**Hand-over: tracked robot with a manipulator arm**

I visited a police bomb-disposal unit. They want a small radio-driven tracked robot with an arm and claw, so that nobody has to walk up to a suspect object. Two research labs would take the same machine. Expect 100 a year.

**Size and handling**
- At most 700 mm long and 500 mm wide over the tracks, 700 mm high with the arm parked.
- At most 35 kg, lifted by two people.

**Driving**
- 1.5 m/s on the level, and 100 mm kerbs.
- 35-degree ramps empty, 15 degrees with kit on deck. It must stand on either with the power off.
- 450 N of kit, spread over the deck.
- 40 minutes of mixed work per charge, at 24 V like their other equipment.

**Arm**
- 0.5 kg at full stretch.
- It picks objects 30 mm tall off the floor just ahead of the robot, and others from ledges up to 600 mm. They are up to 40 mm thick and lie at any angle.
- Labs will fit their own tools, so the tool face must follow ISO 9409-1-31.5-4-M5.

**Safety and surroundings**
- When someone presses stop or the radio drops out, the robot stands within 1.5 s and the arm keeps hold of its load. This may not depend on software.
- Outdoor use in dust and splashes. No wading.

**Money**
The price they accept leaves us about 12,000 euros to build each one, bought parts included.

**Who makes it**
We are a small special-machine builder. In house we have machining, sheet metal, welding, printing, painting and assembly. Nearby firms cast, forge, mould plastic and rubber, extrude, cut gears, wind springs and populate circuit boards. Motors, reducers and controls come from catalogues.

# The design

## What must be moved and held

The mass budget is 28.5 kg. A count of the pieces with braked motors comes nearer 32 kg, so I size for 32: 314 N empty, 764 N with the deck load.

- 35 degrees, empty: 314 × sin 35 = 180 N.
- 15 degrees, laden: 764 × sin 15 = 198 N. This sizes the track drives.
- Arm straight out: the load hangs 425 mm from the shoulder. I estimate 3 kg of moving arm, centred 210 mm out: 6.2 + 2.1 = 8.3 N m.

## The choices that shape the machine

| Question | Chosen | Alternative | Why it loses |
|---|---|---|---|
| Track motors | Along the hull's sides, right-angle gearboxes | Across, end to end | At 500 mm overall the hull is 301 mm inside. Two motors with brakes and encoders take 256, leaving 22 mm per gearbox |
| Road wheels | Five a side, each sprung | Fixed | A 15 mm stone lifts the hull and shakes the claw; a sprung wheel can rise 19 mm |
| Hull | Welded 1.5 mm steel | 2.5 mm aluminium | 6.8 against 11.8 kg/m², but the mass limit doesn't need it, and sheet and welding cost more |
| Shoulder, elbow | Planetary geared steppers | Strain wave reducers | Less play, but dearer. I accept 0.7 mm at the claw for each 0.1 degree |
| Arm | Six axes | Four | Four reach the place but can't turn the claw to an object lying at any angle |

The cost aim decides the hull and the two joint drives.

## Tracks that stay on and meet the kerb first

The tracks stand 7 mm ahead of the hull's nose, and the sprocket's axis is 113 mm up, above a 100 mm kerb. Each sprocket has 13 teeth and a 40 mm pitch radius. At 480 rpm that gives 2.0 m/s.

Ten swing arms carry pairs of 60 mm discs. The six middle springs have 12 N/mm, the four at the ends 9, so the deck load sinks the hull about 450 / (6 × 12 + 4 × 9) = 4 mm. The end wheels also bear track pull and have longer springs.

The idler slides on two pins. As drawn, its 300 N spring puts about 160 N in each run, above the rated pull of 145 N. With all wheels at their upper stops it stands 12 mm further out, and 300 − 12 × 10.3 = 176 N leave about 90 a run, below that pull. Only a hard landing lifts them all; if the track skips teeth then, the spring needs more preload. A bolt set 1 mm short of the idler's carrier takes the drive's peak. Backed out, the same bolt draws the idler in so that the endless track can be fitted.

Each frame hangs on five M6 bolts. The thin hull wall can't take them alone, so a 6 mm doubler inside carries the threads.

## Torque, joint by joint

| Axis | Needs, N m | Rated, N m | Drive |
|---|---|---|---|
| Track, each | 198 / 2 × 0.04 = 4.0 | 5.8 | 300 W brushless, 6.25:1 |
| Base | 8.3 × sin 35 = 4.8 | 7.8 | Stepper, belt 40:48, strain wave 80:1 |
| Shoulder | 8.3 | 15 | Stepper, 80:1 |
| Elbow | 3.7 | 6.5 | Stepper, 64:1 |
| Forearm roll | 0.9, wrist bent | 2 | Stepper, 27:1 |
| Wrist pitch | 0.9 | 2.2 | Servo, belt 14:21 |
| Tool roll | 0.25, load 50 mm off axis | 0.6 | Servo |
| Claw | 4.9 N a finger at friction 0.5 | 2.4, or 26 N a finger | Servo, gears 18:30 |

The base keeps its strain wave reducer because the arm's cable must rise through its middle.

Shoulder and elbow each run in a bearing on either side of the actuator, so the gearbox shaft is spared the arm's bending load. At the shoulder the 3 mm key bears 24,000 / 5 = 4,800 N at the drive's peak, on 15 × 1.2 mm: 267 MPa, which is why the hub is steel. Normalised C45 yields at about 305; wear under repeated peaks is still to be worked out.

Every drive has a spring brake. The shoulder's holds 0.3 × 80 = 24 N m. The track brakes hold 2 × 12.5 / 0.04 = 625 N.

## Materials and processes at 100 a year

At 100 robots a year I avoid moulds; the wheel discs, 2,000 a year, might be the first to repay one.

| Pieces | Material | Process | What it asks of the shape |
|---|---|---|---|
| Hull, lid | Steel DC01 | Laser, bend, weld | Bend radius of one thickness |
| Doublers, side plates | Steel S235 | Laser; threads and fitted holes in a jig | Flat blanks |
| Swing arms, brackets, forearm, wrist | Aluminium 6061 | Mill | Bearing seats open to the tool, rounded pockets |
| Wheels, sprockets | Acetal | Turn; mill the teeth | Steel sleeves under the sprocket's screws |
| Wheel axles, frame pins | Stainless 303 | Turn | Plain bar shapes |
| Drive shafts, joint hubs | Steel C45 | Turn, broach | Keyways open at the end |
| Claw gears | 42CrMo4 | Hob | Clear run-out |
| Covers | PA12 | Powder printing | Mostly 2 mm walls |
| Finger plates | Aluminium 6061 | Laser, ream | One shape for all eight |

Tracks, dampers, bearings, gear motors, servos, slip rings and power units are bought.

## Current, cables and a stop without software

The battery is 24 V, 10 Ah. It lies low in the rear, with fuses, contactor and board on one tray.

The stop button feeds relay coils directly. When it opens, the arm's drives lose supply and their brakes close. The track driver ramps down through its own quick-stop input, in 0.75 s from the 1.5 m/s that it is limited to. A timer chip without firmware drops a relay after 0.8 s, within 5%, and only this opens the contactor and lets the track brakes close. A plain capacitor would hold the relay for 1.5 to 3 s, too long if the ramp fails. Radio loss is to cut the same coils, but the receiver listed has no stop output that works without firmware; one must be specified.

The arm's main cable passes a sleeve that hangs from the turntable, 1.5 mm clear of the spinning input shaft. It crosses shoulder and elbow as flat coils of just over one turn. Slip rings pass the two roll joints beyond.

## Building and servicing it

1. Weld and coat the hull. Screw on the carrying handles from inside, their feet set in sealant. Bolt on the drive housings, built on the bench, and lower the gear motors in through the hatch.
2. Build each track frame flat on its inner plate, bolt it on, then fit sprocket and track.
3. Fit the driver, the switches and sockets in the tail, and the tray.
4. Build the arm from its plate upward and bolt it through the lid.
5. Plug in the arm, strap in the battery and close the deck plate.

Bearings pressed on shafts need their inner rings backed, or the balls take the force. Spacers between the inner rings do this in the track drives and the forearm roll.

The battery charges in place. Changing it means undoing ten deck screws and two strap screws.

Two people lift the robot by a handle ahead of the lid and one behind it, on the deck, where no kerb catches them. The lid has no handles, or someone would lift 32 kg by them; it comes off by its rim. Each carrying handle bears twice the whole weight, 628 N, or 314 N a foot, 18.5 mm from the wall. The deck's sheet alone would see 314 × 18.5 / (42 × 1.5² / 6) = 369 MPa, so a steel bar of 20 × 4 mm runs under it from wall to wall: 314 × 18.5 / (13.4 × 4² / 6) = 163 MPa, against a yield of 235.

## Against the brief

| Target | Verdict |
|---|---|
| 700 × 500, 700 high | Met as drawn: 612 × 436, which leaves 88 mm for the longer tracks that balance downhill needs; about 598 high, parked with the arm turned back over the deck; facing forward, the claw overhangs the tracks |
| 35 kg | To be weighed: budget 28.5, count near 32 |
| 1.5 m/s | Met: 2.0 by gearing, limited to 1.5 in the driver |
| Kerb 100 mm | To be tested |
| Ramps 35 and 15 degrees | The brakes are strong enough to hold it. Pull leaves 1.8 N m a track for rolling resistance; that, grip and balance to be tested. Braking nose first fails from about 27 degrees, and standing so from about 36, too near 35 to count on |
| 450 N on deck | To be tested over bumps; at rest the plate, 190 mm between coamings, sees 0.4 × 0.0087 × 190² / 2² = 31 MPa |
| 40 minutes, 24 V | To be tested: 240 Wh / 360 W assumed mean = 40 minutes, nothing spare; unless the measured mean is lower, the battery must grow |
| 0.5 kg at full stretch | Met on rated torque at every axis, if the arm weighs what I estimate |
| Floor to 600 mm | Met: tips about 7 mm off the floor, 40 mm ahead of the tracks; with the claw level at 627, the wrist gets √(311² − 281²) = 133 ahead of the base's axis and the pads 256, 110 beyond the tracks |
| 40 mm objects | Met: 48 between the pads at their narrowest |
| ISO tool face | Met: four M5 and a 5 mm pin hole on 31.5 mm, pilot 20, rim 40 |
| Stop in 1.5 s | Missed on a 15-degree descent if the driver fails to ramp, and on radio loss until a receiver is specified whose stop output works without firmware. Otherwise to be tested: 0.3 s to notice radio loss + 0.75 s ramp = 1.05 s. If the driver fails to ramp, the track brakes bite after 0.3 + 0.84 + 0.06 = 1.2 s at most. The last 0.3 s then take 1.5 / 0.3 = 5 m/s², a grip of 0.51 on the level, and laden 390 N of the brakes' 625; a driver that runs away at 2.0 m/s needs a grip of 0.68. With a failed ramp the stop is missed on slicker ground, and on a 15-degree descent, which needs 0.80. Seized brakes could also tip the robot forward where the tracks grip above tan 27 + 0.2 / cos 27 = 0.73, by the estimate for descents. The arm's brakes can hold the load: 24 N m at the shoulder against 8.3, 2.7 × 30 / 18 = 4.5 at the claw against 2.4. Whether the grip lasts until the claw's brake has closed is to be tested |
| Dust and splashes | Hull, with gaskets, shaft seals, 13 cooling slots behind a foam mat and two open drains: to be tested. Arm: missed, only its slip rings have shaft seals. Its covers need gaskets, its joints lip seals with room made for them, and its motors sealed seams and plugs, as the shoulder's bridge swings by too close for a case; the seals' drag costs torque |
| 12,000 euros | Not costed; a priced parts list must come first. Steel hull, planetary joints, bought tracks and printed covers serve it |

Known weak spots: braking on a steep descent could tip the robot forward, by estimate from about 27 degrees, so it backs down anything over 20. The first road wheels must move forward until a stop at 35 degrees can't tip it, and sprockets, nose and arm with them, or a rising wheel strikes its sprocket and the claw falls short of the floor ahead. How far, and whether the length limit allows it, is to be worked out, and so is whether brakes that seize at speed can then still tip it.

Not yet in the model that follows, and each holds up release:
- balance downhill, and when the brakes seize a moving robot
- the stop in 1.5 s on a descent, if the driver fails to ramp: a speed monitor without firmware must close the track brakes sooner
- a receiver whose stop output works without firmware
- sealing of the arm

design.py (build123d, millimetres) builds the pieces and their assembly, and ends with product, the parts list, where each made piece names the folder of its shop programs. Its other words: bodies: what moves as one, the first standing still; joins: how the copies of a body hold; joints: a tree, each at 0 in the pose drawn; stops: copies that meet at the end of a range; loops: pins that close a linkage; couples: gears, screws, belts and cables; springs: their two ends; cables: drawn only; order: each copy with the way it comes from, and how far; show: about six seconds of the product at work; bends: pressed aside as the other moves; carries: the load of its use; yearly: how many are made in a year; spec: the ratings, loads, sizes and flows of such a product; drives: what moves each axis; tools: tool points with their payload. Part 1 of 5:

FILE: design.py
"""Tracked robot with manipulator arm: a sprung, rubber-tracked chassis, a six-axis arm and a two-finger claw.

The nose points to -y and the robot's left to +x. Turned pieces are given as (radius, z) profiles,
plates as rings of (x, y, radius) that a line wraps counter-clockwise; a negative radius is a hollow.
"""

import functools
import math
from types import SimpleNamespace

from build123d import *


def polar(radius, angle, centre=(0, 0)):
    return (centre[0] + radius * math.cos(math.radians(angle)), centre[1] + radius * math.sin(math.radians(angle)))


def circle_of(diameter, count, start=45):
    return [polar(diameter / 2, start + 360 * k / count) for k in range(count)]


def corners(x, y, centre=(0, 0)):
    return [(centre[0] + i * x, centre[1] + j * y) for i, j in ((1, 1), (-1, 1), (-1, -1), (1, -1))]


def pairs(*points):
    return [(side * x, y) for x, y in points for side in (1, -1)]


def swung(point, pivot, angle):
    dx, dy = point[0] - pivot[0], point[1] - pivot[1]
    return polar(math.hypot(dx, dy), math.degrees(math.atan2(dy, dx)) + angle, pivot)


def on(face, level, points=((0, 0),)):
    """Places on a face such as "+Z" or "-X", their z pointing out of it. Points are the other two coordinates, in order."""
    axis, places = "XYZ".index(face[1]), []
    out = [0, 0, 0]
    out[axis] = 1 if face[0] == "+" else -1
    for point in points:
        origin = list(point)
        origin.insert(axis, level)
        places.append(Location(Plane(origin, x_dir=(0, 1, 0) if axis == 0 else (1, 0, 0), z_dir=out)))
    return places


def upright(x, y=0, z=0):
    """The frame of a plate that stands along the robot: X to the rear, Y up, Z to the left."""
    return Location(Plane((x, y, z), x_dir=(0, 1, 0), z_dir=(1, 0, 0)))


def outward(side, x, y, z):
    """The frame of a round piece on the left (1) or right (-1), its z pointing away from the hull."""
    return Pos(side * x, y, z) * Rot(0, 90 * side, 0)


# ---------------------------------------------------------------- standard parts
PITCH = {2.5: 0.45, 3: 0.5, 4: 0.7, 5: 0.8, 6: 1}
CLEARANCE = {2.5: 2.9, 3: 3.4, 4: 4.5, 5: 5.5, 6: 6.6}
COUNTERBORE = {2.5: 5, 3: 6, 4: 7.6, 5: 9.5, 6: 11}
HEADS = {  # diameter, height, key
    "ISO4762": {2.5: (4.5, 2.5, 2), 3: (5.5, 3, 2.5), 4: (7, 4, 3), 5: (8.5, 5, 4), 6: (10, 6, 5)},
    "ISO7380": {2.5: (4.7, 1.4, 1.5), 3: (5.7, 1.65, 2), 4: (7.6, 2.2, 2.5), 5: (9.5, 2.75, 3)},
    "ISO10642": {3: (6.72, 1.86, 2), 4: (8.96, 2.48, 2.5), 5: (11.2, 3.1, 3)},
    "ISO4026": {3: (3, 0, 1.5), 4: (4, 0, 2)},
    "ISO4017": {6: (10, 4, 0)},
}
BEARINGS = {  # bore, outside, width, outside of the inner ring
    "608": (8, 22, 7, 12.5), "3801": (12, 21, 7, 14.9), "6801": (12, 21, 5, 14.9), "6802": (15, 24, 5, 17.9), "6803": (17, 26, 5, 19.9),
    "6804": (20, 32, 7, 23.8), "6805": (25, 37, 7, 28.8), "6806": (30, 42, 7, 33.8), "6807": (35, 47, 7, 38.8),
}
LEAD_IN, BEARING_PRESS, DOWEL_HOLE, CLINCH_HOLE = 0.3, 0.02, 3.98, 5.4
SMALL_DOWEL_HOLE, SMALL_DOWEL_SLIP = 2.98, 3.02
# Every screw that goes into metal is set with medium thread lock; only those that would work loose first say so in their names
SCREWS = {
    "Lid screw": "ISO7380 M4x14", "Deck plate screw, thread lock": "ISO7380 M4x8", "Handle screw": "ISO4762 M6x16", "Arm bolt": "ISO4762 M6x16",
    "Track motor screw": "ISO4762 M5x16", "Drive housing screw": "ISO4762 M4x16", "Sprocket screw, thread lock": "ISO4762 M5x20",
    "Frame bolt": "ISO4762 M6x80", "Frame screw": "ISO7380 M4x10", "Damper foot screw": "ISO7380 M4x16",
    "Stop screw": "ISO4762 M4x8", "Wheel screw, thread lock": "ISO4762 M5x12",
    "Tension bolt": "ISO4017 M6x60", "Track driver screw, thread lock": "ISO7380 M4x8", "Tray screw": "ISO7380 M4x8", "Strap screw": "ISO7380 M4x8",
    "Resistor screw, thread lock": "ISO7380 M4x8", "Unit screw": "ISO4762 M3x6", "Board screw": "ISO4762 M3x10",
    "Drum screw": "ISO4762 M4x14", "Base motor screw": "ISO7380 M3x8", "Reducer screw": "ISO4762 M3x25", "Turntable screw": "ISO4762 M3x16",
    "Input set screw": "ISO4026 M4x4", "Base pulley set screw": "ISO4026 M3x4", "Motor pulley set screw": "ISO4026 M3x4", "Pod screw": "ISO4762 M3x10",
    "Shoulder bracket screw": "ISO10642 M4x14", "Shoulder gearbox screw": "ISO4762 M4x14", "Shoulder trunnion screw": "ISO7380 M3x6",
    "Shoulder hub screw": "ISO10642 M4x12", "Shoulder cap screw": "ISO10642 M4x20", "Bridge tie screw": "ISO4762 M4x100", "Shoulder cover screw": "ISO4762 M3x12",
    "Elbow bracket screw": "ISO4762 M3x12", "Elbow gearbox screw": "ISO4762 M3x16", "Elbow trunnion screw": "ISO7380 M3x6", "Elbow shaft screw": "ISO4762 M4x8",
    "Elbow hub screw": "ISO4762 M4x14", "Elbow cheek screw": "ISO4762 M4x16", "Elbow cover screw": "ISO4762 M3x12", "Roll housing screw": "ISO4762 M4x10",
    "Roll gearbox screw": "ISO10642 M3x8", "Motor plate screw": "ISO4762 M3x10", "Hood screw": "ISO7380 M3x8", "Forearm screw": "ISO4762 M3x10",
    "Pitch servo screw": "ISO7380 M2.5x12", "Servo pulley screw": "ISO7380 M3x8", "Wrist axle screw": "ISO10642 M3x14", "Forearm cover screw": "ISO4762 M2.5x8",
    "Tool shroud screw": "ISO10642 M3x8", "Tool servo screw": "ISO4762 M2.5x30", "Tool flange screw": "ISO4762 M3x10", "Gripper screw": "ISO10642 M5x10", "Gripper servo screw": "ISO7380 M2.5x10",
    "Gripper body screw": "ISO4762 M2.5x25", "Gripper deck screw": "ISO4762 M2.5x16", "Pinion screw": "ISO7380 M3x10", "Finger screw": "ISO7380 M3x25", "Finger gear screw": "ISO7380 M3x8",
}

# ---------------------------------------------------------------- hull
SIDES = (1, -1)
SHEET = 1.5
HULL_X, NOSE_Y, TAIL_Y = 120, -267, 267  # the nose stays 7 behind the ribs of the tracks, so that they meet a step first
BELLY_Z, CHIN_Z, BROW_Z, DECK_Z = 68, 110, 166, 191
CHIN_RUN, BROW_RUN, NOSE_CHIN_Z, NOSE_CHIN_RUN = 40, 25, 104, 29
HULL_SECTION = [(NOSE_Y + BROW_RUN, DECK_Z), (NOSE_Y, BROW_Z), (NOSE_Y, NOSE_CHIN_Z), (NOSE_Y + NOSE_CHIN_RUN, BELLY_Z),
                (TAIL_Y - CHIN_RUN, BELLY_Z), (TAIL_Y, CHIN_Z), (TAIL_Y, BROW_Z), (TAIL_Y - BROW_RUN, DECK_Z)]
HULL_INSIDE = HULL_X - SHEET
REAR_SLOPE = Location(Plane((0, TAIL_Y - CHIN_RUN / 2, (BELLY_Z + CHIN_Z) / 2), x_dir=(1, 0, 0), z_dir=(0, CHIN_Z - BELLY_Z, -CHIN_RUN)))
VENT, VENT_PITCH, VENT_COUNT, FOAM_T = (30, 4), 14, 13, 3  # cooling slots in the rear slope, behind an open-cell mat: it bears dust and splashes, not wading
DRAINS, DRAIN_D = [(0, -200), (0, -70)], 4
DOUBLER_T, DOUBLER_R, DOUBLER_H, DOUBLER_INSET, RIB_HALF = 6, 39, 18, 2.5, (5, 8, 3)  # half widths at floor, bolt and deck
HATCH_X, HATCH_LENGTH, HATCH_Y = 110, 386, -7
COAMING, COAMING_T, COAMING_Z = 15, 2, 204.5
GASKET_T, GASKET_GAP = 1.5, 1  # foam, free and squeezed: the heads of the rivet nuts, the arm's seats and the deck's shims keep the gap
RIVET_NUT, SHIM_D = (6, 9, 9), 8  # body, head, length under the head
LID_Z, LID_OVERHANG, LID_LIP = 207, 5, 8
DECK_PLATE_T = 2
DECK_PLATE_Z = LID_Z + GASKET_GAP
DECK_PLATE = [(96, -58), (96, 44), (112, 44), (112, 187)]
SERVICE_X, SERVICE_SPANS = 88, [(-52, 6), (26, 170)]  # openings under the deck plate, over the board and the battery
LID_SCREWS = pairs((102.5, 60), (102.5, 130), (75, 178.5), (50, 178.5))
DECK_PLATE_SCREWS = pairs((15, 16))
HANDLE_Y, HANDLE_SPAN, HANDLE_H, HANDLE_D = (-223, 209), 200, 55, 12  # two people carry the robot by them, ahead of the lid and behind it
HANDLE_SCREWS = pairs(*[(HANDLE_SPAN / 2, y) for y in HANDLE_Y])
LIFTING_BAR = (20, 4)  # under the deck, from wall to wall: the sheet alone can't bear the handles' pull
ARM_Y = -128
ARM_BOLT_X, ARM_BOLT_Y = 78, 48
ARM_BOLTS = corners(ARM_BOLT_X, ARM_BOLT_Y, (0, ARM_Y))
ARM_OPENING = (108, 58, (-30, ARM_Y + 4))
CROSS_MEMBER, ARM_SEAT_D, ARM_SEAT_T = (20, 8), 16, 3

# ---------------------------------------------------------------- running gear
TRACK_X, TRACK_W, BAND, RIB_H, RIB_COUNT = 178, 80, 4, 6, 69
RIB_BASE, RIB_TOP, RIB_TAPER = 11, 7, 11
LUG_R, LUG_CENTRE, LUG_FLANK, LUG_W, LUG_X = 3, 6, 20, 9, 34.5  # a lug's round tip, its centre from the middle of the band, and the angle of its flanks
WHEEL_R, WHEEL_PITCH, FIRST_WHEEL_Y = 30, 88, -169
WHEEL_Z = WHEEL_R + BAND + RIB_H
WHEEL_Y = [FIRST_WHEEL_Y + k * WHEEL_PITCH for k in range(5)]
END_R, END_Z, SPROCKET_Y, IDLER_Y = 38, 113, -226, 290
TRACK_WHEELS = [(SPROCKET_Y, END_Z, END_R), (WHEEL_Y[0], WHEEL_Z, WHEEL_R), (WHEEL_Y[-1], WHEEL_Z, WHEEL_R), (IDLER_Y, END_Z, END_R)]
SPROCKET_TEETH, NOTCH_PLAY, NOTCH_DEPTH, TOOTH_TIP_R = 13, 0.75, 10, 1.5  # a notch is a lug and the play that this needs to roll in: they meet flank on flank
# places on a station, from its wheel's centre: to the rear, up
PIVOT, DAMPER_TOP, DAMPER_FOOT = (58, 30), (0, 83), (2, 22)
BUMP_SCREW, DROOP_SCREW, FRAME_BOLT, TIES = (22, 30), (50, 18), (42, 58), [(14, 58), (33, 48)]
BUMP, DROOP = 18, 2
STOP_ARCH = (14, 34, 15)  # in the side plates: the bump screw's head lands on the straight flank behind it
SIDE_WINDOW = [(60, 45, 1.5), (86, 34, -26.3), (77.5, 61.5, 2), (68, 62.5, 2.5)]  # it follows the arch over the next wheel
ARM_W, FRAME_GAP, PLATE_T, PLATE_TOP = 16, 17, 3, 71
INNER_PLATE_T = 4
FRAME_FACE = FRAME_GAP / 2 + PLATE_T
HULL_SPACER_L = TRACK_X - FRAME_GAP / 2 - INNER_PLATE_T - HULL_X
BUFFER_AT, BUFFER_D, BUFFER_SQUEEZE = TIES[1], 14, 1.2  # a sleeve on a tie, which the arm meets 2 degrees before its stop screw lands
SWING_ARM = [(0, 0, 14), (*DROOP_SCREW, 4.5), (*PIVOT, 8.5), (*swung(BUFFER_AT, PIVOT, BUMP), BUFFER_SQUEEZE - BUFFER_D / 2), (*BUMP_SCREW, 4.5), (12, 25, -3.5), (*DAMPER_FOOT, 5)]
FORK_SLOT, FORK_FLOOR = 6.6, 16.5
DAMPER_L = math.dist(DAMPER_TOP, DAMPER_FOOT)
DAMPER_OPEN, DAMPER_SHUT, DAMPER_SEAT = 63.5, 42.5, 8  # eye to eye, and from each eye to the spring
DAMPER_TRAVEL = [DAMPER_L - math.dist(DAMPER_TOP, swung(DAMPER_FOOT, PIVOT, angle)) for angle in (DROOP, -BUMP)]  # 63.0 to 43.4 between the eyes
SPRING_WIRE = "oil-tempered SiCr wire, EN 10270-2 TDSiCr, 1970 MPa"  # of all three springs, which are shot peened and preset
SPRING = SimpleNamespace(wire=2.2, outer=15.5, coils=8.5, free=48.5, fitted=DAMPER_L - 2 * DAMPER_SEAT)  # 12 N/mm: the rated load sinks the hull 4
END_SPRING = SimpleNamespace(**vars(SPRING) | {"wire": 2.1, "coils": 9, "free": 57})  # the first and the last wheel also bear the track's pull, 0.6 of its tension
# The idler's carrier slides on two pins. Its spring holds 160 N in the track, more than the drive's rated pull, and follows the road wheels as they rise: 12 of
# its travel take up the 22 that they give at their stops. The bolt's tip is set 1 short of the carrier and takes the drive's peak. Backed out, the bolt draws the
# carrier in by its collar, two jammed nuts: 12 free 22 of the band, and the lugs need 18.5 to cross the idler's rim
CARRIER_W, CARRIER_FRONT, CARRIER_PINS, CARRIER_SLOT, CARRIER_TRAVEL, RECOIL = 16.6, -72, [(-52, 14), (-30, 14)], 8.1, (-12, 12), 1
CARRIER_TOP, COLLAR_ROOM, COLLAR_FLOOR, COLLAR_ROOM_R, THIN_NUT = 34, (-66, -45), 20.5, 3.2, (6, 10, 3)
CARRIER = [(0, 0, 14), (COLLAR_ROOM[1] + 3, CARRIER_TOP - 3, 3), (COLLAR_ROOM[1] - COLLAR_ROOM_R, COLLAR_FLOOR + COLLAR_ROOM_R, -COLLAR_ROOM_R),
           (COLLAR_ROOM[0] + COLLAR_ROOM_R, COLLAR_FLOOR + COLLAR_ROOM_R, -COLLAR_ROOM_R), (CARRIER_FRONT + 3, CARRIER_TOP - 3, 3), (CARRIER_FRONT + 3, -5, 3), (-17, -12, -4)]
TENSION_BLOCK, TENSION_AT, TENSION_BOLT_Z, TENSION_BOLT_L = (12, 55, 16), (-91, 6.5), 28, 60  # the bolt stands above the side plates, where a spanner reaches it
TENSION_PINS = [(TENSION_AT[0], z) for z in (-15, 13)]
COLLAR_NUTS = [COLLAR_ROOM[0] + CARRIER_TRAVEL[1] + 0.5 + k * THIN_NUT[2] for k in range(2)]
SPRING_BORE, SPRING_SEATS = 14, (-94, -16)
IDLER_SPRING = SimpleNamespace(wire=2.4, outer=13.5, coils=24, free=107, fitted=SPRING_SEATS[1] - SPRING_SEATS[0])  # 10.3 N/mm, 300 N as drawn
DISC_HUB, DISC_FACE, AXLE_END, AXLE_THREAD = 12, 28, 27.8, 12
BOSS_R, BOSS_HALF, WHEEL_SHOULDER, CLIP_GROOVE, BUSH_SEAT = 14, 14.5, 18, (23, 1.1), 9.97  # the two bearings lie 17 apart, between a shoulder and a circlip
AXLE = [(0, -AXLE_END), (3.7, -AXLE_END), (4, 0.3 - AXLE_END), (4, AXLE_END - 0.3), (3.7, AXLE_END), (0, AXLE_END)]
HUB_WASHER = [(2.75, 0), (11, 0), (11, 1.2), (10.2, 2), (2.75, 2)]
# pins and hull spacers are pressed into the inner plate, so that all else of a frame is dropped over them; z from the plate's outer face
PIN_HOLE, PIN_HEAD, PIN_THREAD, SPACER_HOLE = 7.97, -INNER_PLATE_T - 1.5, 9, 8.97
FRAME_PIN = [(0, PIN_HEAD), (4.7, PIN_HEAD), (5, PIN_HEAD + 0.3), (5, -INNER_PLATE_T), (4, -INNER_PLATE_T), (4, -0.3), (3.97, 0), (3.97, FRAME_GAP - 0.3), (3.67, FRAME_GAP), (0, FRAME_GAP)]
FRAME_SPACER = [(4.525, 0), (5.7, 0), (6, 0.3), (6, FRAME_GAP - 0.3), (5.7, FRAME_GAP), (4.525, FRAME_GAP)]
# a hull spacer bears on the hull with a ring, 22 by 15, which lifts at 24 N m
HULL_SPACER = [(7.5, 0), (10.7, 0), (11, 0.3), (11, 5), (8, HULL_SPACER_L - 3), (8, HULL_SPACER_L), (4.5, HULL_SPACER_L), (4.5, HULL_SPACER_L + 7.7), (4.2, HULL_SPACER_L + 8),
               (3.3, HULL_SPACER_L + 8), (3.3, 1), (7.5, 1)]


def disc_profile(radius):
    return [(4.3, DISC_HUB), (5.7, DISC_HUB), (6, DISC_HUB + 0.3), (6, 16), (radius - 1, 16), (radius, 17), (radius, DISC_FACE - 1),
            (radius - 1, DISC_FACE), (4.01, DISC_FACE), (4.01, DISC_HUB + 0.3)]


WHEEL_DISC, IDLER_DISC = disc_profile(WHEEL_R), disc_profile(END_R)
# the drive unit, z from the hull's side
MOTOR_HOLE, GEARBOX_SCREWS, HOUSING_SCREWS, SPROCKET_SCREWS = 60.5, circle_of(52, 4), circle_of(68, 4, 0), circle_of(34, 4)
HOUSING_FLANGE, DRIVE_BEARINGS, SEAL_Z, SHAFT_FLANGE, SPROCKET_WEB = 8, (12, 39), 48, 64, 76
DRIVE_KEY, SPROCKET_ENDS, SPROCKET_RIM = (14, 5), (19, 97), 14  # what a rim has behind its notches guides the lugs
TRACK_FRAME, GEARBOX_L, MOTOR_STATIONS = 60, 98, (36, 120, 152, 164)  # the motor lies along the hull: where it, its brake and its encoder begin and end
SPROCKET_SLEEVE, SLEEVE_HOLE = 7, 6.9  # the screws clamp through steel sleeves, not through the acetal
DRIVE_HOUSING = [(20.3, 0), (37.2, 0), (37.5, 0.3), (37.5, 7.5), (37, HOUSING_FLANGE), (21.3, HOUSING_FLANGE), (21.3, 51.5), (20.8, 52), (19, 52), (18.49, 51.2),
                 (18.49, 47.6), (19.5, 47.6), (19.5, 46), (18.49, 46), (18.49, 12), (17.25, 12), (17.25, 3.3), (20, 3.3), (20, 0.3)]
DRIVE_SHAFT = [(7.3, 8), (12.1, 8), (12.5, 8.4), (12.5, 10.7), (11.95, 10.7), (11.95, 12), (12.5, 12), (12.5, 46), (13.7, 46), (14, 46.8), (14, 56), (21.2, 56), (21.5, 56.3),
               (21.5, 63.7), (21.2, SHAFT_FLANGE), (11.98, SHAFT_FLANGE), (11.98, 66.6), (11.58, 67), (7.3, 67), (7, 66.7), (7, 8.3)]
# the spacer lies between the inner rings, so that an anvil under the first backs both while the shaft is pressed in; until then its collar centres it in the housing
DRIVE_SPACER = [(13.1, 0), (14.4, 0), (14.4, 2), (17.5, 2), (18, 2.5), (18, 17.5), (17.5, 18), (14.4, 18), (14.4, 20), (13.1, 20), (12.6, 19.5), (12.6, 0.5)]


def sprocket_profile(inner, outer):
    return [(0, 67.4), (12, 67.4), (12, 64.4), (12.4, SHAFT_FLANGE), (25, SHAFT_FLANGE), (25, inner + 0.5), (25.5, inner), (END_R, inner), (END_R, inner + SPROCKET_RIM),
            (31, inner + SPROCKET_RIM), (31, outer - SPROCKET_RIM), (END_R, outer - SPROCKET_RIM), (END_R, outer), (25.5, outer), (25, outer - 0.5), (25, SPROCKET_WEB), (0, SPROCKET_WEB)]


SPROCKET = sprocket_profile(*SPROCKET_ENDS)

# ---------------------------------------------------------------- electrics in the hull
FLOOR_Z, STANDOFF_H, STANDOFF_HOLE = BELLY_Z + SHEET, 10, 4.2
TRAY, TRAY_Y, TRAY_T = (184, 228), 54, 3
TRAY_Z = BELLY_Z + STANDOFF_H + TRAY_T
TRAY_SCREWS = pairs((84, 14), (84, 160))
BATTERY, BATTERY_Y = (136, 76, 70), 125
BATTERY_POSTS = [(x, -28) for x in (-56, -30, 48)]  # insulated plugs: plus, minus, charge
STRAP_W, STRAP_T, STRAP_LIP, STRAP_END, STRAP_SCREWS = 36, 2, 20, 87, pairs((81, BATTERY_Y))
STRAP_GAP, BATTERY_PAD = 2, (32, 10)  # foam pads are squeezed into the gap
DRIVER, DRIVER_Y = (140, 52, 30), 198
DRIVER_SCREWS = corners(60, 18, (0, DRIVER_Y))
RESISTOR, RESISTOR_Y, RESISTOR_HOLES = (40, 100, 12), -135, [(0, -42), (0, 42)]  # between the motors; the floor cools it
RESISTOR_SCREWS = [(x, RESISTOR_Y + y) for x, y in RESISTOR_HOLES]
BOARD, BOARD_AT, BOARD_T, BOARD_R = (108, 66), (-36, -24.5), 1.6, 2
BOARD_HOLES = corners(BOARD[0] / 2 - 4, BOARD[1] / 2 - 4)
BOARD_SCREWS = [(BOARD_AT[0] + x, BOARD_AT[1] + y) for x, y in BOARD_HOLES]
BOARD_Z = TRAY_Z - TRAY_T + STANDOFF_H
BOARD_PLUGS = {"supply": (-39, 27), "contactor": (-25, 27), "stop": (-12, 27), "arm relay": (0, 27), "bus": (12, 27), "converter": (28, 27),
               "receiver": (48, 12), "computer": (48, -8), "brakes": (-12, -27), "tracks": (-50, 16)}
EAR, EAR_T = 8, 3
UNITS = {  # middle on the tray, size between the ears
    "Fuse holder": ((-81, 52), (20, 44, 20)), "Contactor": ((-54, 52), (32, 36, 36)), "Arm relay": ((-28, 52), (18, 30, 28)), "Distribution block": ((2, 50), (40, 50, 26)),
    "Converter": ((41, 62), (36, 26, 20)), "Receiver": ((75, 62), (30, 26, 14)), "Computer": ((51, -11), (56, 80, 26)),
}
ARM_PLUG, ARM_PLUG_X, ARM_PLUG_DEPTH = (10, 20, 14), 9, 8  # in the distribution block, to one side of its middle
UNIT_SCREWS = [(x, y + side * (size[1] + EAR) / 2) for (x, y), size in UNITS.values() for side in SIDES]
PANEL_Z = (CHIN_Z + BROW_Z) / 2
PANEL = {  # x on the rear face, barrel, pitch, length inside; the 22.3 mm hole is that of IEC 60947-5-1
    "Stop button": (0, 22, 1, 30), "Main switch": (-55, 22, 1, 30), "Charge socket": (50, 16, 1, 16), "Antenna": (88, 6.35, 0.7, 12),
}

# ---------------------------------------------------------------- arm base, z from the top of the lid
ARM_PLATE, ARM_PLATE_T = (184, 128), 10
ARM_GROOVE, ARM_GROOVE_W, ARM_GROOVE_DEPTH = (90, 62, 9), 5, 2  # for a foam ring round the opening of the lid
DRUM_SCREWS = [polar(46.2, angle) for angle in (-120, -60, 0, 60, 120)]
DRUM_TOP, LEDGE_Z, REDUCER_H, OUTPUT_Z = 89, 47, 20, 79
DRUM = [(41, 8.2), (42.68, 8.2), (42.98, 8.5), (42.98, ARM_PLATE_T), (58.5, ARM_PLATE_T), (58.5, 10.5), (58, 18.5, -8), (50, 60), (48.5, 63), (45.5, 64), (44, 88.5), (43.5, DRUM_TOP), (37.5, DRUM_TOP), (37.05, 88.5),
        (37.05, LEDGE_Z), (28, LEDGE_Z), (28, 39), (41, 39)]
TURNTABLE_TOP = 110
SLEEVE_D, SLEEVE_WALL, SLEEVE_ENDS = 11, 1, (-20, 91)
SLEEVE_SEAT, SLEEVE_LEAD_IN = SLEEVE_D + 0.03, 0.5  # reamed, so that the glued sleeve hangs clear of the input shaft that spins round it
TURNTABLE = [(SLEEVE_SEAT / 2, OUTPUT_Z), (27.02, OUTPUT_Z), (27.02, 73.4), (27.4, 73), (29.5, 73), (29.5, 90), (46, 90), (46, 95), (56.5, 95), (57, 95.5), (57, 96.5), (55.5, 98), (47, 98),
             (47, 105), (46, 106), (40, 106), (40, 109.5), (39.5, TURNTABLE_TOP), (15.4, TURNTABLE_TOP), (15, 109.6), (15, SLEEVE_ENDS[1]),
             (SLEEVE_SEAT / 2 + SLEEVE_LEAD_IN, SLEEVE_ENDS[1]), (SLEEVE_SEAT / 2, SLEEVE_ENDS[1] - SLEEVE_LEAD_IN)]
TURNTABLE_RELIEF, WELL_GROMMET = (20, -13, 101), (3.5, 30, 8)  # room for the upper arm when it reaches down; the seal round the cable
REDUCER_SCREWS, OUTPUT_SCREWS = circle_of(64, 6, 30), circle_of(44, 6, 0)
INPUT_SHAFT = [(7, -17), (9.6, -17), (10, -16.6), (10, 8), (11.5, 8), (11.5, 26), (13.5, 28), (13.5, 42.7), (13.2, 43), (10.3, 43), (10.01, 42.7), (10.01, 33), (7, 33)]
SET_SCREW_Z, BASE_RANGE, STOP_R, STOP_ANGLE = 38, 160, 40.5, 45
STOP_PIN = polar(STOP_R, STOP_ANGLE)
NECK_HOLE_D, NECK_HOLE_Z, NECK_HOLE_R, NECK_HOLE_ANGLES = 3, 84, (44.5, 41), range(0, 360, 90)  # blind holes round the drum's neck
BASE_MOTOR, BASE_MOTOR_L, NEMA17, NEMA17_HOLES = (-60, 0), 34, 42.3, 31  # NEMA 17 face
BASE_MOTOR_Z, BASE_BRAKE = 4, (30, 10)
BASE_PULLEYS, BELT_Z, BELT_W = (48, 40), -8.5, 6  # teeth of GT2
DRUM_REGISTER, INPUT_SHOULDER, POD_CABLE_D, STOP_DEPTH, SENSOR_SPOT, HOME_MARK = 86, 28, 7, 5, 10, 5
MOTOR_WINDOW, POD_SCREWS, POD_CABLE = (45, 54, -33), [(-70, -31), (-70, 38)], (-62, 26.5)
POD_STEP, POD_TOP, POD_GROMMET = 46.5, 57, 6
SENSOR_ANGLE, SENSOR_Z, SENSOR_CABLE = 205, 77, (-66, -15)
SENSOR_ENDS, FINE_PITCH = (-13.7, 6.3), 0.5  # screwed in until it is 0.3 from the turntable, and locked by its nut

# ---------------------------------------------------------------- shoulder and elbow
SHOULDER_Z, UPPER_ARM_L, ARM_X, ELBOW_POSE, FOREARM_OFFSET = 346, 145, 45, 6, 79
SHOULDER = SimpleNamespace(face=35, frame=NEMA17, gearbox_d=42, gearbox_l=46, motor_l=42, pilot=22, circle=36, screw=4, shaft=10, key=3, rear=NEMA17_HOLES, brake_d=29,
                           flange_d=54, bearing="6803", idler="6807", plate=12, radius=24, neck=13, cover=13, hub_end=19, hub_screws=circle_of(28, 4))
ELBOW = SimpleNamespace(face=26, frame=35.2, gearbox_d=36, gearbox_l=39, motor_l=36, pilot=20, circle=30, screw=3, shaft=8, key=2, rear=26, brake_d=26,  # NEMA 14 face
                        flange_d=46, bearing="6802", idler="6806", plate=10, radius=21, neck=15, cover=11, hub_end=39, hub_screws=circle_of(26, 4))
SHAFT_L, BRAKE_L, TRUNNION_FLANGE, TRUNNION_SEAT, CHEEK_T, COVER_H, COVER_WALL, COVER_GRIP = 20, 14, 4, 2, 9, 9, 2, 5.5
SHOULDER_HUB = [(5.3, 3), (8.2, 3), (8.5, 3.3), (8.5, 12), (9.75, 12), (9.75, 13), (20.5, 13), (21, 13.5), (21, 18.7), (20.7, 19), (8.48, 19), (8.48, 20.7), (8.18, 21), (5, 21), (5, 3.3)]
ELBOW_HUB = [(4.3, 3), (7.2, 3), (7.5, 3.3), (7.5, 10), (8.75, 10), (8.75, 33), (17.5, 33), (18, 33.5), (18, 38.7), (17.7, 39), (8.48, 39), (8.48, 40.7), (8.18, 41), (5.5, 41),
             (5.5, SHAFT_L), (4, SHAFT_L), (4, 3.3)]
SHOULDER_CAP = [(2.25, -6), (4.5, -6), (4.5, -2), (8.15, -2), (8.45, -1.7), (8.45, 0.1), (23.7, 0.1), (24, 0.4), (24, 4), (22.5, 5.5), (4.48, 5.5), (2.25, 3.27)]
FOOT_T, FOOT_R, FOOT_X = 6, 36, -4
SHOULDER_RANGE = (-90, 110)  # at 110 the claw reaches the floor ahead of the nose
FOOT_FRONT, FOOT_NOTCH, FRONT_HORN_Z, TUBE_FRONT = -22, 17, 25, (-22, 57, 73)  # foot and tube are cut back to pass each other there
FOOT_SCREWS = [(-4, 30), (-24, -14), (28, 7), (28, -7)]
TUBE_R, TUBE_TOP, COPE_R, HORN_Z, TUBE_CHEEK, TUBE_FLAT = 26, 120, 26, 14, (9, 16), -22
UPPER_ARM = [(0, -22), (TUBE_R, -22), (TUBE_R, TUBE_TOP), (20.4, TUBE_TOP), (20, TUBE_TOP - 0.4), (20, 52), (12, 52), (12, 33), (0, 33)]
SCOOP_Z, SCOOP_L, SCOOP_ANGLE = 82, 29, 7
TUBE_SCREWS = circle_of(46, 6, 0)[1:3] + circle_of(46, 6, 0)[4:6]
BRIDGE, BRIDGE_Z, BRIDGE_WALL, BRIDGE_R = (25, 20), 39, 2, 3
HUB_PILOT, TUBE_CABLE_D, BRIDGE_SEAT, BRIDGE_PLAY = 17, 8, 1.5, 0.15
BRIDGE_TIES = pairs((7.5, BRIDGE_Z))
SHOULDER_CHEEK = [(0, 0, 30), (10, BRIDGE_Z + 1, 11), (-10, BRIDGE_Z + 1, 11)]
SHOULDER_COVER_SCREWS = [*pairs((19, 26)), (0, -26.8)]
YOKE_LOW, YOKE_TOP, YOKE_REAR, YOKE_FRONT, YOKE_STEP, YOKE_SKIRT = 26, 53, 3, -32, 20, (3.5, 16)
NEAR_CHEEK = [(3, -1, 27), (2, 49, 4), (-28, 49, 4), (-28, 24, 4)]
FAR_CHEEK = [(0, 0, 21), (-1, 49, 4), (-6, 49, 4), (-27, 20, 4)]
YOKE_BEVEL, YOKE_ROOF = 3, 4
YOKE_SCREWS, YOKE_CABLE, YOKE_CABLE_D = [(-3.5, 47), (-3.5, 32), (-15, 31.5)], (-23, 43), 7
YOKE_DOWELS, YOKE_DOWEL_L = [(-9.5, 29.5), (-10, 42.5)], 16  # they take the torque from the far cheek into the bridge
ROOF_CABLE = (YOKE_CABLE[0], ARM_X + 21.3)
NEAR_COVER_SCREWS, FAR_COVER_SCREWS = [(21.5, -15), (-13.5, 47), (-25, 18)], [(-23, 20), (-4, 39.5)]


def trunnion_profile(drive):
    """It is centred on the brake's ground housing, so that its journal runs true with the gearbox; the cheek finds its place on that before it is screwed tight."""
    journal, inside, flange = BEARINGS[drive.idler][0] / 2, drive.brake_d / 2 + 0.01, drive.flange_d / 2
    return [(inside + LEAD_IN, 0), (flange - 0.3, 0), (flange, 0.3), (flange, TRUNNION_FLANGE - 0.3), (flange - 0.3, TRUNNION_FLANGE), (journal, TRUNNION_FLANGE),
            (journal, BRAKE_L - 0.3), (journal - 0.3, BRAKE_L), (inside, BRAKE_L), (inside, LEAD_IN)]


SHOULDER_TRUNNION, ELBOW_TRUNNION = trunnion_profile(SHOULDER), trunnion_profile(ELBOW)
SHOULDER_CHEEK_X = SHOULDER.face - SHOULDER.gearbox_l - SHOULDER.motor_l - TRUNNION_FLANGE - 1
NEAR_CHEEK_X = ELBOW.face + ELBOW.gearbox_l + ELBOW.motor_l + TRUNNION_FLANGE + 1
FAR_CHEEK_X = ELBOW.face - ELBOW.hub_end

# ---------------------------------------------------------------- forearm: x to the left, y up, z forward from above the elbow
ROLL = SimpleNamespace(face=36, frame=35.2, gearbox_d=36, gearbox_l=30, motor_l=20, pilot=20, circle=30, screw=3, shaft=8, key=2, brake_d=26, cover=6.5)
HOUSING_HALF, HOUSING_CHAMFER, HOUSING_Z, TONGUE_HALF, TONGUE_TOP = 26, 7, (40, 60), 23.4, -19
TONGUE_SCREWS, HOOD_SCREWS = pairs((11, 7), (11, 22)), [(-22.5, 4), (-22.5, 33)]
MOTOR_PLATE_SCREWS, ROLL_CABLE = pairs((18.5, 18.5), (20.5, -15.5)), (-20, 0)
HOOD = [(40, 26, -26, 26), (-4, 26, -26, 25), (-22, 26, -23, 23), (-35, 20, -17, 17)]  # z, half width, bottom, top
HOOD_WALL, HOOD_WINDOW, HOOD_FRAME, HOOD_PADS = 2.3, (-4, 29, 11, 8), 1.8, [(22, 32, 27.5), (-10, 20, 26.5)]  # a pad: its middle, length and top
ROLL_SHOULDER, TOOL_SHOULDER, NECK_PILOT, AXLE_REGISTER = 23.5, 18, 14, 17.02
LEAD_WAY, BUSH_WALL = (10.5, 4.5), 0.5  # every lead of forearm and wrist passes this slot with its plug on; a split bush then lines it
BEARING_FLANGE_SEAT, BELT_FACE, PULLEY_END, HUB_SCREW_Z = 28.4, 26, 35.5, 26
SLIP_RING_T, SLIP_RING_ROOM, SLIP_RING_PRESS = 1.6, 4, 0.1  # each half shuts the slot of its own lead; its plastic hub is pressed on, and pulls off
ROLL_RING_D, TOOL_RING_D = (46, 43), 38
RING_SEAL, SHROUD_R = (40, 47, 4), 25.5  # each slip ring lies in a shroud, whose lip seal runs on the flange ahead of it
SEAL_JOURNAL, SEAL_SEAT = RING_SEAL[0] / 2, (RING_SEAL[1] - BEARING_PRESS) / 2
ROLL_BEARINGS, NECK_Z, FORK_Z, WRIST_Z = (42, 53), HOUSING_Z[1] + SLIP_RING_ROOM, 72, 146
# a retaining ring holds the rear bearing against its shoulder, and so the forearm against a pull; the groove is that of DIN 472 for 26
ROLL_GROOVE, ROLL_GROOVE_Z = (27.2, 1.3), ROLL_BEARINGS[0] + BEARINGS["6803"][2]
SHROUD_BOSS, SHROUD_BOSS_Z, ROLL_SEAL_Z, ROLL_SHROUD_END = 47.04, 58, 64.3, 69.3
ROLL_SHROUD = [(SEAL_SEAT + LEAD_IN, SHROUD_BOSS_Z), (SHROUD_R - 0.3, SHROUD_BOSS_Z), (SHROUD_R, SHROUD_BOSS_Z + 0.3), (SHROUD_R, ROLL_SHROUD_END - 0.5), (SHROUD_R - 0.5, ROLL_SHROUD_END),
               (SEAL_JOURNAL + 0.4, ROLL_SHROUD_END), (SEAL_JOURNAL + 0.4, ROLL_SEAL_Z + RING_SEAL[2]), (SEAL_SEAT, ROLL_SEAL_Z + RING_SEAL[2]), (SEAL_SEAT, SHROUD_BOSS_Z + LEAD_IN)]
ROLL_SHAFT = [(4.3, 39.5), (8.2, 39.5), (8.5, 39.8), (8.5, 40.9), (8.1, 40.9), (8.1, 42), (8.5, 42), (8.5, 58), (9.75, 58), (9.75, NECK_Z), (SEAL_JOURNAL - 0.5, NECK_Z),
              (SEAL_JOURNAL, NECK_Z + 1), (SEAL_JOURNAL, ROLL_SHROUD_END + 0.7), (22, ROLL_SHROUD_END + 0.7), (22, 71.5), (21.5, FORK_Z), (6.98, FORK_Z), (6.98, 73.7), (6.68, 74), (4, 74), (4, 39.8)]
# between the inner rings, with a centring collar, like the drive's spacer
ROLL_SPACER = [(8.9, 0), (9.95, 0), (9.95, 1.7), (12.3, 1.7), (12.6, 2), (12.6, 4), (12.3, 4.3), (9.95, 4.3), (9.95, 6), (8.9, 6), (8.6, 5.7), (8.6, 0.3)]
NECK_SCREWS, NECK_CABLE, NECK_BUSH_L = circle_of(30, 4), (15.5, 0), 14
FORK_HALF, FORK_GAP, FORK_SLOT_Z, SERVO_POCKET_Z = 23.5, 35, 115, (78.5, 122)
FORK = [(FORK_Z + 1, -20, 1), (98, -13, 10), (WRIST_Z, 0, 23), (98, 13, 10), (FORK_Z + 1, 20, 1)]  # z, y, radius
SERVO = SimpleNamespace(length=42, width=24, height=30, nose=11, radius=4, brake=-20, screws=pairs((8.5, -14), (8.5, -27)), through=False, sockets=on("-Z", -30, [(0, 0), (0, -8)]))
CLAW_SERVO = SimpleNamespace(**vars(SERVO) | {"sockets": [on("-X", -SERVO.width / 2, [(-11, -14)])[0] * Rot(0, 0, 90)]})
# the tool servo is screwed on from behind, through its case, so that it goes in after the flange is pressed and comes out with the flange in place
TOOL_SERVO = SimpleNamespace(length=28, width=20, height=26, nose=9, radius=4.3, brake=-10, screws=pairs((7, -16)), through=True, sockets=on("-Z", -26, [(0, 0), (0, 5.5)]))
SERVO_PLUG, PLUG_PROUD = (8, 3.5, 6), 2
SERVO_BRAKE, BRAKE_PROUD = (13, 10), 3  # on the back of the servo's motor
SERVO_COLLAR, SERVO_SHAFT_L, SPLINE, SPLINE_DEPTH, SPLINE_PILOT, PILOT_DEPTH = 10, 5, (25, 8, 7.3), 4.2, 7.2, 5  # a hub is pushed on the 25-tooth spline and screwed down on the collar
SPLINE_PLAY = 0.02  # a gauged push fit
SPLINE_OUTLINE, SPLINE_SHAFT = ([polar((SPLINE[1 + k % 2] - play) / 2, 180 * k / SPLINE[0]) for k in range(2 * SPLINE[0])] for play in (0, SPLINE_PLAY))
PULLEY_CUP, PULLEY_PLATE, SERVO_SLIDE = 24, (-31, 13, 2), 1.2  # the pulley's own bearing sits in a carrier, which slides with the servo to tension the belt
WRIST_PULLEYS, WRIST_BELT_CENTRES, WRIST_BELT_W = (14, 21), 35.8, 9  # teeth of HTD 5M
BELT_GROOVE_D, BELT_GROOVE_SINK, PULLEY_TIP_R = 3.3, 0.5, 0.5  # the tips are round, as ISO 13050 has them, to clear the roots of the belt's teeth
PITCH_SERVO_Z = WRIST_Z - WRIST_BELT_CENTRES
FOREARM_COVER_SCREWS = [(y, z) for z in (100, 111) for y in (-20.5, 20.5)]
COVER_RIBS, COVER_RIB_ENDS = [WRIST_Z + 8 * k for k in (-1, 0, 1)], (2, 15)  # short upright ribs over the wrist's axle
WRIST_HALF, WRIST_R, WRIST_NOSE, TOOL_SERVO_FACE, TOOL_BEARINGS = 17, 22, 28, 15, (16.5, 21.5)
SHROUD_FLOOR, TOOL_SEAL_Z, SHROUD_SCREWS, FLANGE_T = WRIST_NOSE + 2.5, 35, corners(12.5, 12.5), 6
FLANGE_BACK, TOOL_SHROUD_END = SHROUD_FLOOR + SLIP_RING_ROOM, TOOL_SEAL_Z + RING_SEAL[2]
FLANGE_Z = FLANGE_BACK + FLANGE_T
TOOL_SHROUD = [(TOOL_SHOULDER / 2, 26.6), (10.17, 26.6), (10.47, 26.9), (10.47, WRIST_NOSE), (SHROUD_R - 1, WRIST_NOSE), (SHROUD_R, WRIST_NOSE + 1), (SHROUD_R, TOOL_SHROUD_END - 0.5),
               (SHROUD_R - 0.5, TOOL_SHROUD_END), (SEAL_SEAT + LEAD_IN, TOOL_SHROUD_END), (SEAL_SEAT, TOOL_SHROUD_END - LEAD_IN), (SEAL_SEAT, TOOL_SEAL_Z), (22.5, TOOL_SEAL_Z),
               (22.5, SHROUD_FLOOR), (TOOL_SHOULDER / 2, SHROUD_FLOOR)]
PULLEY_SCREWS, AXLE_SCREWS, AXLE_END_Z, AXLE_FACE = circle_of(12, 3, 0), circle_of(12, 2, 90), 15.5, 25
WRIST_CABLE, WRIST_POCKET, WRIST_NOTCH_X = (0, -15.4), (10.3, 18.6, 4.2, (0, 0.7)), 12.5
WRIST_AXLE = [(2, AXLE_END_Z), (8.2, AXLE_END_Z), (8.5, AXLE_END_Z + 0.3), (8.5, FORK_HALF), (9.75, FORK_HALF), (9.75, AXLE_FACE), (2, AXLE_FACE)]


def pulley_radius(teeth, pitch):
    return teeth * pitch / (2 * math.pi) - {2: 0.25, 5: 0.57}[pitch]


SERVO_PULLEY_R, WRIST_PULLEY_R = (pulley_radius(teeth, 5) for teeth in WRIST_PULLEYS)
WRIST_PULLEY = [*WRIST_AXLE[:5], (9.75, 24), (18, 24), (18, BELT_FACE), (WRIST_PULLEY_R, BELT_FACE), (WRIST_PULLEY_R, PULLEY_END), (11, PULLEY_END), (11, AXLE_FACE), (2, AXLE_FACE)]
SERVO_PULLEY = [(1.7, 18.5), (5.7, 18.5), (6, 18.8), (6, 25.5), (7.25, 25.5), (7.25, BELT_FACE), (SERVO_PULLEY_R, BELT_FACE), (SERVO_PULLEY_R, PULLEY_END), (12.3, PULLEY_END),
                (12.3, PULLEY_END + 2), (3.25, PULLEY_END + 2), (3.25, HUB_SCREW_Z), (1.7, HUB_SCREW_Z)]
# tool flange to ISO 9409-1-31.5-4-M5; the tool's lead has a slot of its own, opposite the pin
FLANGE_SCREWS, FLANGE_PIN, FLANGE_PIN_D, FLANGE_RECESS = circle_of(31.5, 4), (0, 15.75), 5.01, 4
TOOL_FLANGE = [(1.7, 16), (5.7, 16), (6, 16.3), (6, 26.5), (7, 26.5), (7, FLANGE_BACK), (SEAL_JOURNAL - 0.4, FLANGE_BACK), (SEAL_JOURNAL, FLANGE_BACK + 0.8), (SEAL_JOURNAL, FLANGE_Z - 0.3),
               (SEAL_JOURNAL - 0.3, FLANGE_Z), (10.3, FLANGE_Z), (10, FLANGE_Z - 0.3),
               (10, FLANGE_Z - FLANGE_RECESS), (3.25, FLANGE_Z - FLANGE_RECESS), (3.25, HUB_SCREW_Z), (1.7, HUB_SCREW_Z)]

# ---------------------------------------------------------------- gripper, z from the tool flange
PALM_HALF, PALM_BOTTOM, PALM_FLOOR, PALM_TOP, PALM_SIDES, DECK_T, DECK_NOSE = 26.5, -22, -18, 8, 25, 8, (29.5, 4)
# the gripper is built whole, and goes on its adapter with two dowels, four screws from the front and one plug
ADAPTER_T, ADAPTER_PILOT, ADAPTER_PIN, ADAPTER_WINDOW = 4.5, 3.5, 4.98, (10.5, 6)
# the lead lies in a coil in the adapter's pocket: its slack lets the gripper stand 40 off while the plug is pushed in or pulled
POCKET_R, POCKET_FLOOR, POCKET_LAND, COIL_R, COIL_Z = 9, 1.2, 6.6, 6.5, 3.3
LEAD_POCKET = [(0, 0, POCKET_R), (*FLANGE_SCREWS[2], -POCKET_LAND),
               *((side * (ADAPTER_WINDOW[1] - ADAPTER_WINDOW[0]) / 2, WRIST_CABLE[1], ADAPTER_WINDOW[1] / 2) for side in SIDES), (*FLANGE_SCREWS[3], -POCKET_LAND)]
BODY_SCREWS, BODY_DOWELS = pairs((23.9, -2.5), (23.9, -14.5)), pairs((23.9, -8.5))
MODULE, BACKLASH, PINION_TEETH, FINGER_TEETH, GEAR_W, GEAR_Y = 0.8, 0.08, 18, 30, 5.5, 17
PINION_W, PINION_HUB, PINION_WEB, SCREW_WELL, PIVOT_HOLE = 5, (12, 8), 2, 6.5, 4.05
FINGER_X, PINION_AT = MODULE * FINGER_TEETH / 2, (10, 16.7)
FINGER_Z = PINION_AT[1] + math.sqrt((MODULE * (PINION_TEETH + FINGER_TEETH) / 2) ** 2 - (FINGER_X - PINION_AT[0]) ** 2)
PALM_SCREWS = pairs((23.9, 7.5), (23.9, 21))
FINGER_T, FINGER_BLOCK_H, FINGER_OPEN, PAD_T = 3, 13, 30, 2
FINGER_BLOCK, FINGER_TIP, TOE_IN = (8, 13), (-3.8, 46.3), 12  # the pads lean inward, so that the open claw doesn't wedge a round load out
BLOCK_SCREWS = [(0, -3.2), (0, 3.2)]


def on_tip(x, y):
    return swung((FINGER_TIP[0] + x, FINGER_TIP[1] + y), FINGER_TIP, TOE_IN)


FINGER_PLATE = [(0, 0, 5.5), (7, 25, 5), (*on_tip(2, 5.5), 2.5), (*on_tip(-3, 6.5), 1), (*on_tip(-3, -5.5), 1), (-8, 27, -5)]
FINGER_SCREWS, FINGER_GEAR_SCREW, FINGER_WINDOW = [on_tip(*spot) for spot in BLOCK_SCREWS], (0, 7.5), ((3, 24), 20, 5, 85)
FINGER_LEVELS = [k * (FINGER_T + FINGER_BLOCK_H) - 2 * FINGER_T - 1.5 * FINGER_BLOCK_H for k in range(4)]

# ---------------------------------------------------------------- frames
STATIONS = [(side, y) for side in SIDES for y in WHEEL_Y]
DRIVES = [outward(side, HULL_X, SPROCKET_Y, END_Z) for side in SIDES]
BASE = Pos(0, ARM_Y, LID_Z)
SHOULDER_AXIS = upright(0, ARM_Y, SHOULDER_Z)
TUBE = Pos(ARM_X, ARM_Y, SHOULDER_Z)
ELBOW_AXIS = upright(0, ARM_Y, SHOULDER_Z + UPPER_ARM_L)
SHOULDER_DRIVE = SHOULDER_AXIS * Pos(0, 0, SHOULDER.face)
ELBOW_DRIVE = ELBOW_AXIS * Pos(0, 0, ELBOW.face) * Rot(0, 180, 0)
YOKE = ELBOW_AXIS * Rot(0, 0, ELBOW_POSE)
FOREARM = YOKE * Pos(0, FOREARM_OFFSET, ARM_X) * Rot(0, -90, 0)
WRIST = FOREARM * Pos(0, 0, WRIST_Z)
PALM = WRIST * Pos(0, 0, FLANGE_Z)
GEARS = PALM * Location(Plane((0, GEAR_Y, 0), x_dir=(-1, 0, 0), z_dir=(0, 1, 0)))
FINGERS = [PALM * Location(Plane((side * FINGER_X, 0, FINGER_Z), x_dir=(side, 0, 0), z_dir=(0, -side, 0))) for side in SIDES]


# ================================================================ features
DOWN, UP = (Align.CENTER, Align.CENTER, Align.MAX), (Align.CENTER, Align.CENTER, Align.MIN)


def wrap(circles, grow=0):
    """The closed line that runs counter-clockwise round circles (x, y, radius), as a belt does."""
    circles = [(Vector(x, y), r + grow) for x, y, r in circles]
    normals, edges = [], []
    for (a, ra), (b, rb) in zip(circles, circles[1:] + circles[:1]):
        along, lean = (b - a).normalized(), (ra - rb) / (b - a).length
        normals.append(along * lean + Vector(along.Y, -along.X) * math.sqrt(1 - lean**2))
    for k, (centre, radius) in enumerate(circles):
        before, after, (ahead, ahead_r) = normals[k - 1], normals[k], circles[(k + 1) % len(circles)]
        if radius:
            way = math.copysign(1, radius)
            turn = way * (way * math.degrees(math.atan2(before.cross(after).Z, before.dot(after))) % 360)
            edges.append(Edge.make_three_point_arc(centre + before * radius, centre + before.rotate(Axis.Z, turn / 2) * radius, centre + after * radius))
        edges.append(Edge.make_line(centre + after * radius, ahead + after * ahead_r))
    return Wire(edges)


def plate(circles, start, end, plane=Plane.XY, grow=0, mode=Mode.ADD):
    extrude(plane.offset(start) * Face(wrap(circles, grow)), end - start, dir=plane.z_dir, mode=mode)


def rounded(half_x, half_y, radius, centre=(0, 0)):
    return [(*corner, radius) for corner in corners(half_x - radius, half_y - radius, centre)]


def sharp(points):
    return [(*point, 0)[:3] for point in points]


def bevelled(half, bottom, top, upper, lower=0):
    """A rectangle whose upper corners, and lower ones if asked, are cut off."""
    left = [(upper - half, top), (-half, top - upper), *([(-half, bottom + lower), (lower - half, bottom)] if lower else [(-half, bottom)])]
    return sharp(left + [(-x, y) for x, y in reversed(left)])


def block(xs, ys, zs, mode=Mode.ADD):
    with Locations((min(xs), min(ys), min(zs))):
        Box(*(abs(b - a) for a, b in (xs, ys, zs)), align=Align.MIN, mode=mode)


def turned(profile, mode=Mode.ADD):
    revolve(Plane.XZ * Face(wrap(sharp(profile))), Axis.Z, mode=mode)


def rod(places, diameter, length):
    with Locations(*places):
        Cylinder(diameter / 2, length, align=UP)


def drill(places, diameter, depth):
    with Locations(*places):
        Cylinder(diameter / 2, depth, align=DOWN, mode=Mode.SUBTRACT)


def tap(places, size, depth, blind=False):
    drill(places, size, depth)
    if blind:
        drill(places, size - PITCH[size], depth + 3 * PITCH[size])


def ream(places, diameter, depth):
    """A blind hole, whose drill goes 1 deeper than the reamer."""
    drill(places, diameter, depth)
    drill(places, round(diameter) - 0.25, depth + 1)


def clear(places, size, depth, sunk=0):
    """Clearance holes from the screws' seats, with counterbores above them."""
    drill(places, CLEARANCE[size], depth)
    if sunk:
        drill([place * Pos(0, 0, sunk) for place in places], COUNTERBORE[size], sunk)


def mouth(places, diameter, width):
    with Locations(*places):
        Cone(diameter / 2, diameter / 2 + width, width, align=DOWN, mode=Mode.SUBTRACT)


def countersink(places, size, depth):
    drill(places, CLEARANCE[size], depth)
    mouth(places, CLEARANCE[size], (HEADS["ISO10642"][size][0] - CLEARANCE[size]) / 2)


def seat(places, diameter, depth):
    """A fitted bore with its lead-in."""
    drill(places, diameter, depth)
    mouth(places, diameter, LEAD_IN)


def seat_of(size):
    return BEARINGS[size][1] - BEARING_PRESS


def bearing_seat(places, size, depth=None):
    seat(places, seat_of(size), depth or BEARINGS[size][2])


def slot(places, length, width, depth, angle=0):
    with BuildSketch() as shape:
        SlotOverall(length, width, rotation=angle)
    for place in places:
        extrude(place * shape.sketch, -depth, mode=Mode.SUBTRACT)


def keyway(shaft, key, start, end):
    block((0, shaft / 2 + 0.46 * key), (-key / 2, key / 2), (start, end), Mode.SUBTRACT)


def strip(points, thickness, width):
    """Sheet bent along a line in y and z; the metal lies to the left of the line. The inner radius is one thickness."""
    points = [Vector(*point) for point in points]
    ways = [(b - a).normalized() for a, b in zip(points, points[1:])]
    normals = [Vector(-way.Y, way.X) for way in ways]
    mitres = [normals[0], *((a + b) / (1 + a.dot(b)) for a, b in zip(normals, normals[1:])), normals[-1]]
    inner = [point + mitre * thickness for point, mitre in zip(points, mitres)]
    with BuildSketch(Plane.YZ) as section:
        Polygon(*points, *reversed(inner), align=None)
        for k in range(1, len(points) - 1):
            radii = (2 * thickness, thickness) if ways[k - 1].cross(ways[k]).Z > 0 else (thickness, 2 * thickness)
            for corner, radius in zip((points[k], inner[k]), radii):
                fillet(section.vertices().sort_by_distance(corner)[0], radius)
    extrude(section.sketch, width / 2, both=True)


def gear_teeth(teeth, width):
    """An involute spur gear of 20 degrees, a tooth on +x, thinned by its share of the backlash."""
    pitch = MODULE * teeth / 2
    base, tip, root = pitch * math.cos(math.radians(20)), pitch + MODULE, pitch - 1.25 * MODULE
    involute = lambda r: math.degrees(math.tan(a := math.acos(min(base / r, 1))) - a)
    half = lambda r: 90 / teeth - math.degrees(BACKLASH / 2 / pitch) + involute(pitch) - involute(r)
    low = max(base, root)
    radii, edges = (low, (low + tip) / 2, tip), []
    for k in range(teeth):
        at = 360 * k / teeth
        rising, falling = [polar(r, at - half(r)) for r in radii], [polar(r, at + half(r)) for r in reversed(radii)]
        feet = [polar(root, at - half(low)), polar(root, at + half(low)), polar(root, at + 180 / teeth), polar(root, at + 360 / teeth - half(low))]
        edges += [Edge.make_line(feet[0], rising[0]), Edge.make_three_point_arc(*rising), Edge.make_three_point_arc(rising[2], polar(tip, at), falling[0]),
                  Edge.make_three_point_arc(*falling), Edge.make_line(falling[2], feet[1]), Edge.make_three_point_arc(*feet[1:])]
    extrude(Face(Wire(edges)), width, dir=(0, 0, 1))


def cover_shell(part, outline, screws, way=1, height=COVER_H, size=3, grip=COVER_GRIP, notched=False, blend=0):
    """A printed cover that stands on z = 0 and rises along way, with a sunk boss at each screw."""
    face = "+Z" if way > 0 else "-Z"
    plate(outline, 0, way * height)
    (fillet if blend else chamfer)(part.edges().group_by(Axis.Z)[-1 if way > 0 else 0], blend or 1.5)
    plate(outline, 0, way * (height - COVER_WALL), grow=-COVER_WALL, mode=Mode.SUBTRACT)
    rod(on(face, 0, screws), COUNTERBORE[size] + 1.8, height - COVER_WALL)
    clear(on(face, way * grip, screws), size, grip)
    if notched:
        slot(on(face, way * height, [(x, y + math.copysign(2, y)) for x, y in screws]), COUNTERBORE[size] + 4, COUNTERBORE[size], height - grip, 90)
    else:
        drill(on(face, way * height, screws), COUNTERBORE[size], height - grip)
    plate(outline, 0, way * height, mode=Mode.INTERSECT)


# ================================================================ standard parts
@functools.cache
def make_screw(designation):
    standard, sizes = designation.split(" M")
    size, length = (float(number) for number in sizes.split("x"))
    diameter, height, key = HEADS[standard][size]
    shank, r = [(0, -length), (0.38 * size, -length), (size / 2, 0.12 * size - length)], diameter / 2
    head = {"ISO4762": [(size / 2, 0), (r, 0), (r, 0.9 * height), (0.9 * r, height), (0, height)],
            "ISO7380": [(size / 2, 0), (r, 0), (r, 0.15 * height), (0.8 * r, 0.65 * height), (0.42 * r, height), (0, height)],
            "ISO10642": [(size / 2, -height), (r, 0), (0, 0)]}.get(standard, [(size / 2, 0), (0, 0)])
    with BuildPart() as part:
        turned(shank + head)
        with BuildSketch(Plane.XY.offset(head[-1][1])):
            RegularPolygon((key or diameter) / 2, 6, major_radius=False)
        extrude(amount=-0.45 * size if key else height, mode=Mode.SUBTRACT if key else Mode.ADD)
    return part.part


def screw(name):
    return make_screw(SCREWS[name])


@functools.cache
def make_ring(inside, outside, width):
    """A washer, bush, seal, standoff or plain spring, standing on z = 0."""
    with BuildPart() as part:
        Cylinder(outside / 2, width, align=UP)
        drill(on("+Z", width), inside, width)
    return part.part


@functools.cache
def make_inner_ring(size):
    bore, _, width, ring = BEARINGS[size]
    return make_ring(bore, ring, width)


@functools.cache
def make_outer_ring(size, flange=0):
    _, outside, width, ring = BEARINGS[size]
    with BuildPart() as part:
        Cylinder(outside / 2, width, align=UP)
        if flange:
            rod(on("+Z", width - flange), outside + 2 * flange, flange)
        drill(on("+Z", width), ring + 0.6, width)
    return part.part


@functools.cache
def make_nut(size, across, height):
    with BuildPart() as part:
        with BuildSketch():
            RegularPolygon(across / 2, 6, major_radius=False)
            Circle(size / 2, mode=Mode.SUBTRACT)
        extrude(amount=height)
    return part.part


@functools.cache
def make_dowel(diameter, length):
    with BuildPart() as part:
        Cylinder(diameter / 2, length, align=UP)
        chamfer(part.edges().filter_by(GeomType.CIRCLE), diameter / 10)
    return part.part
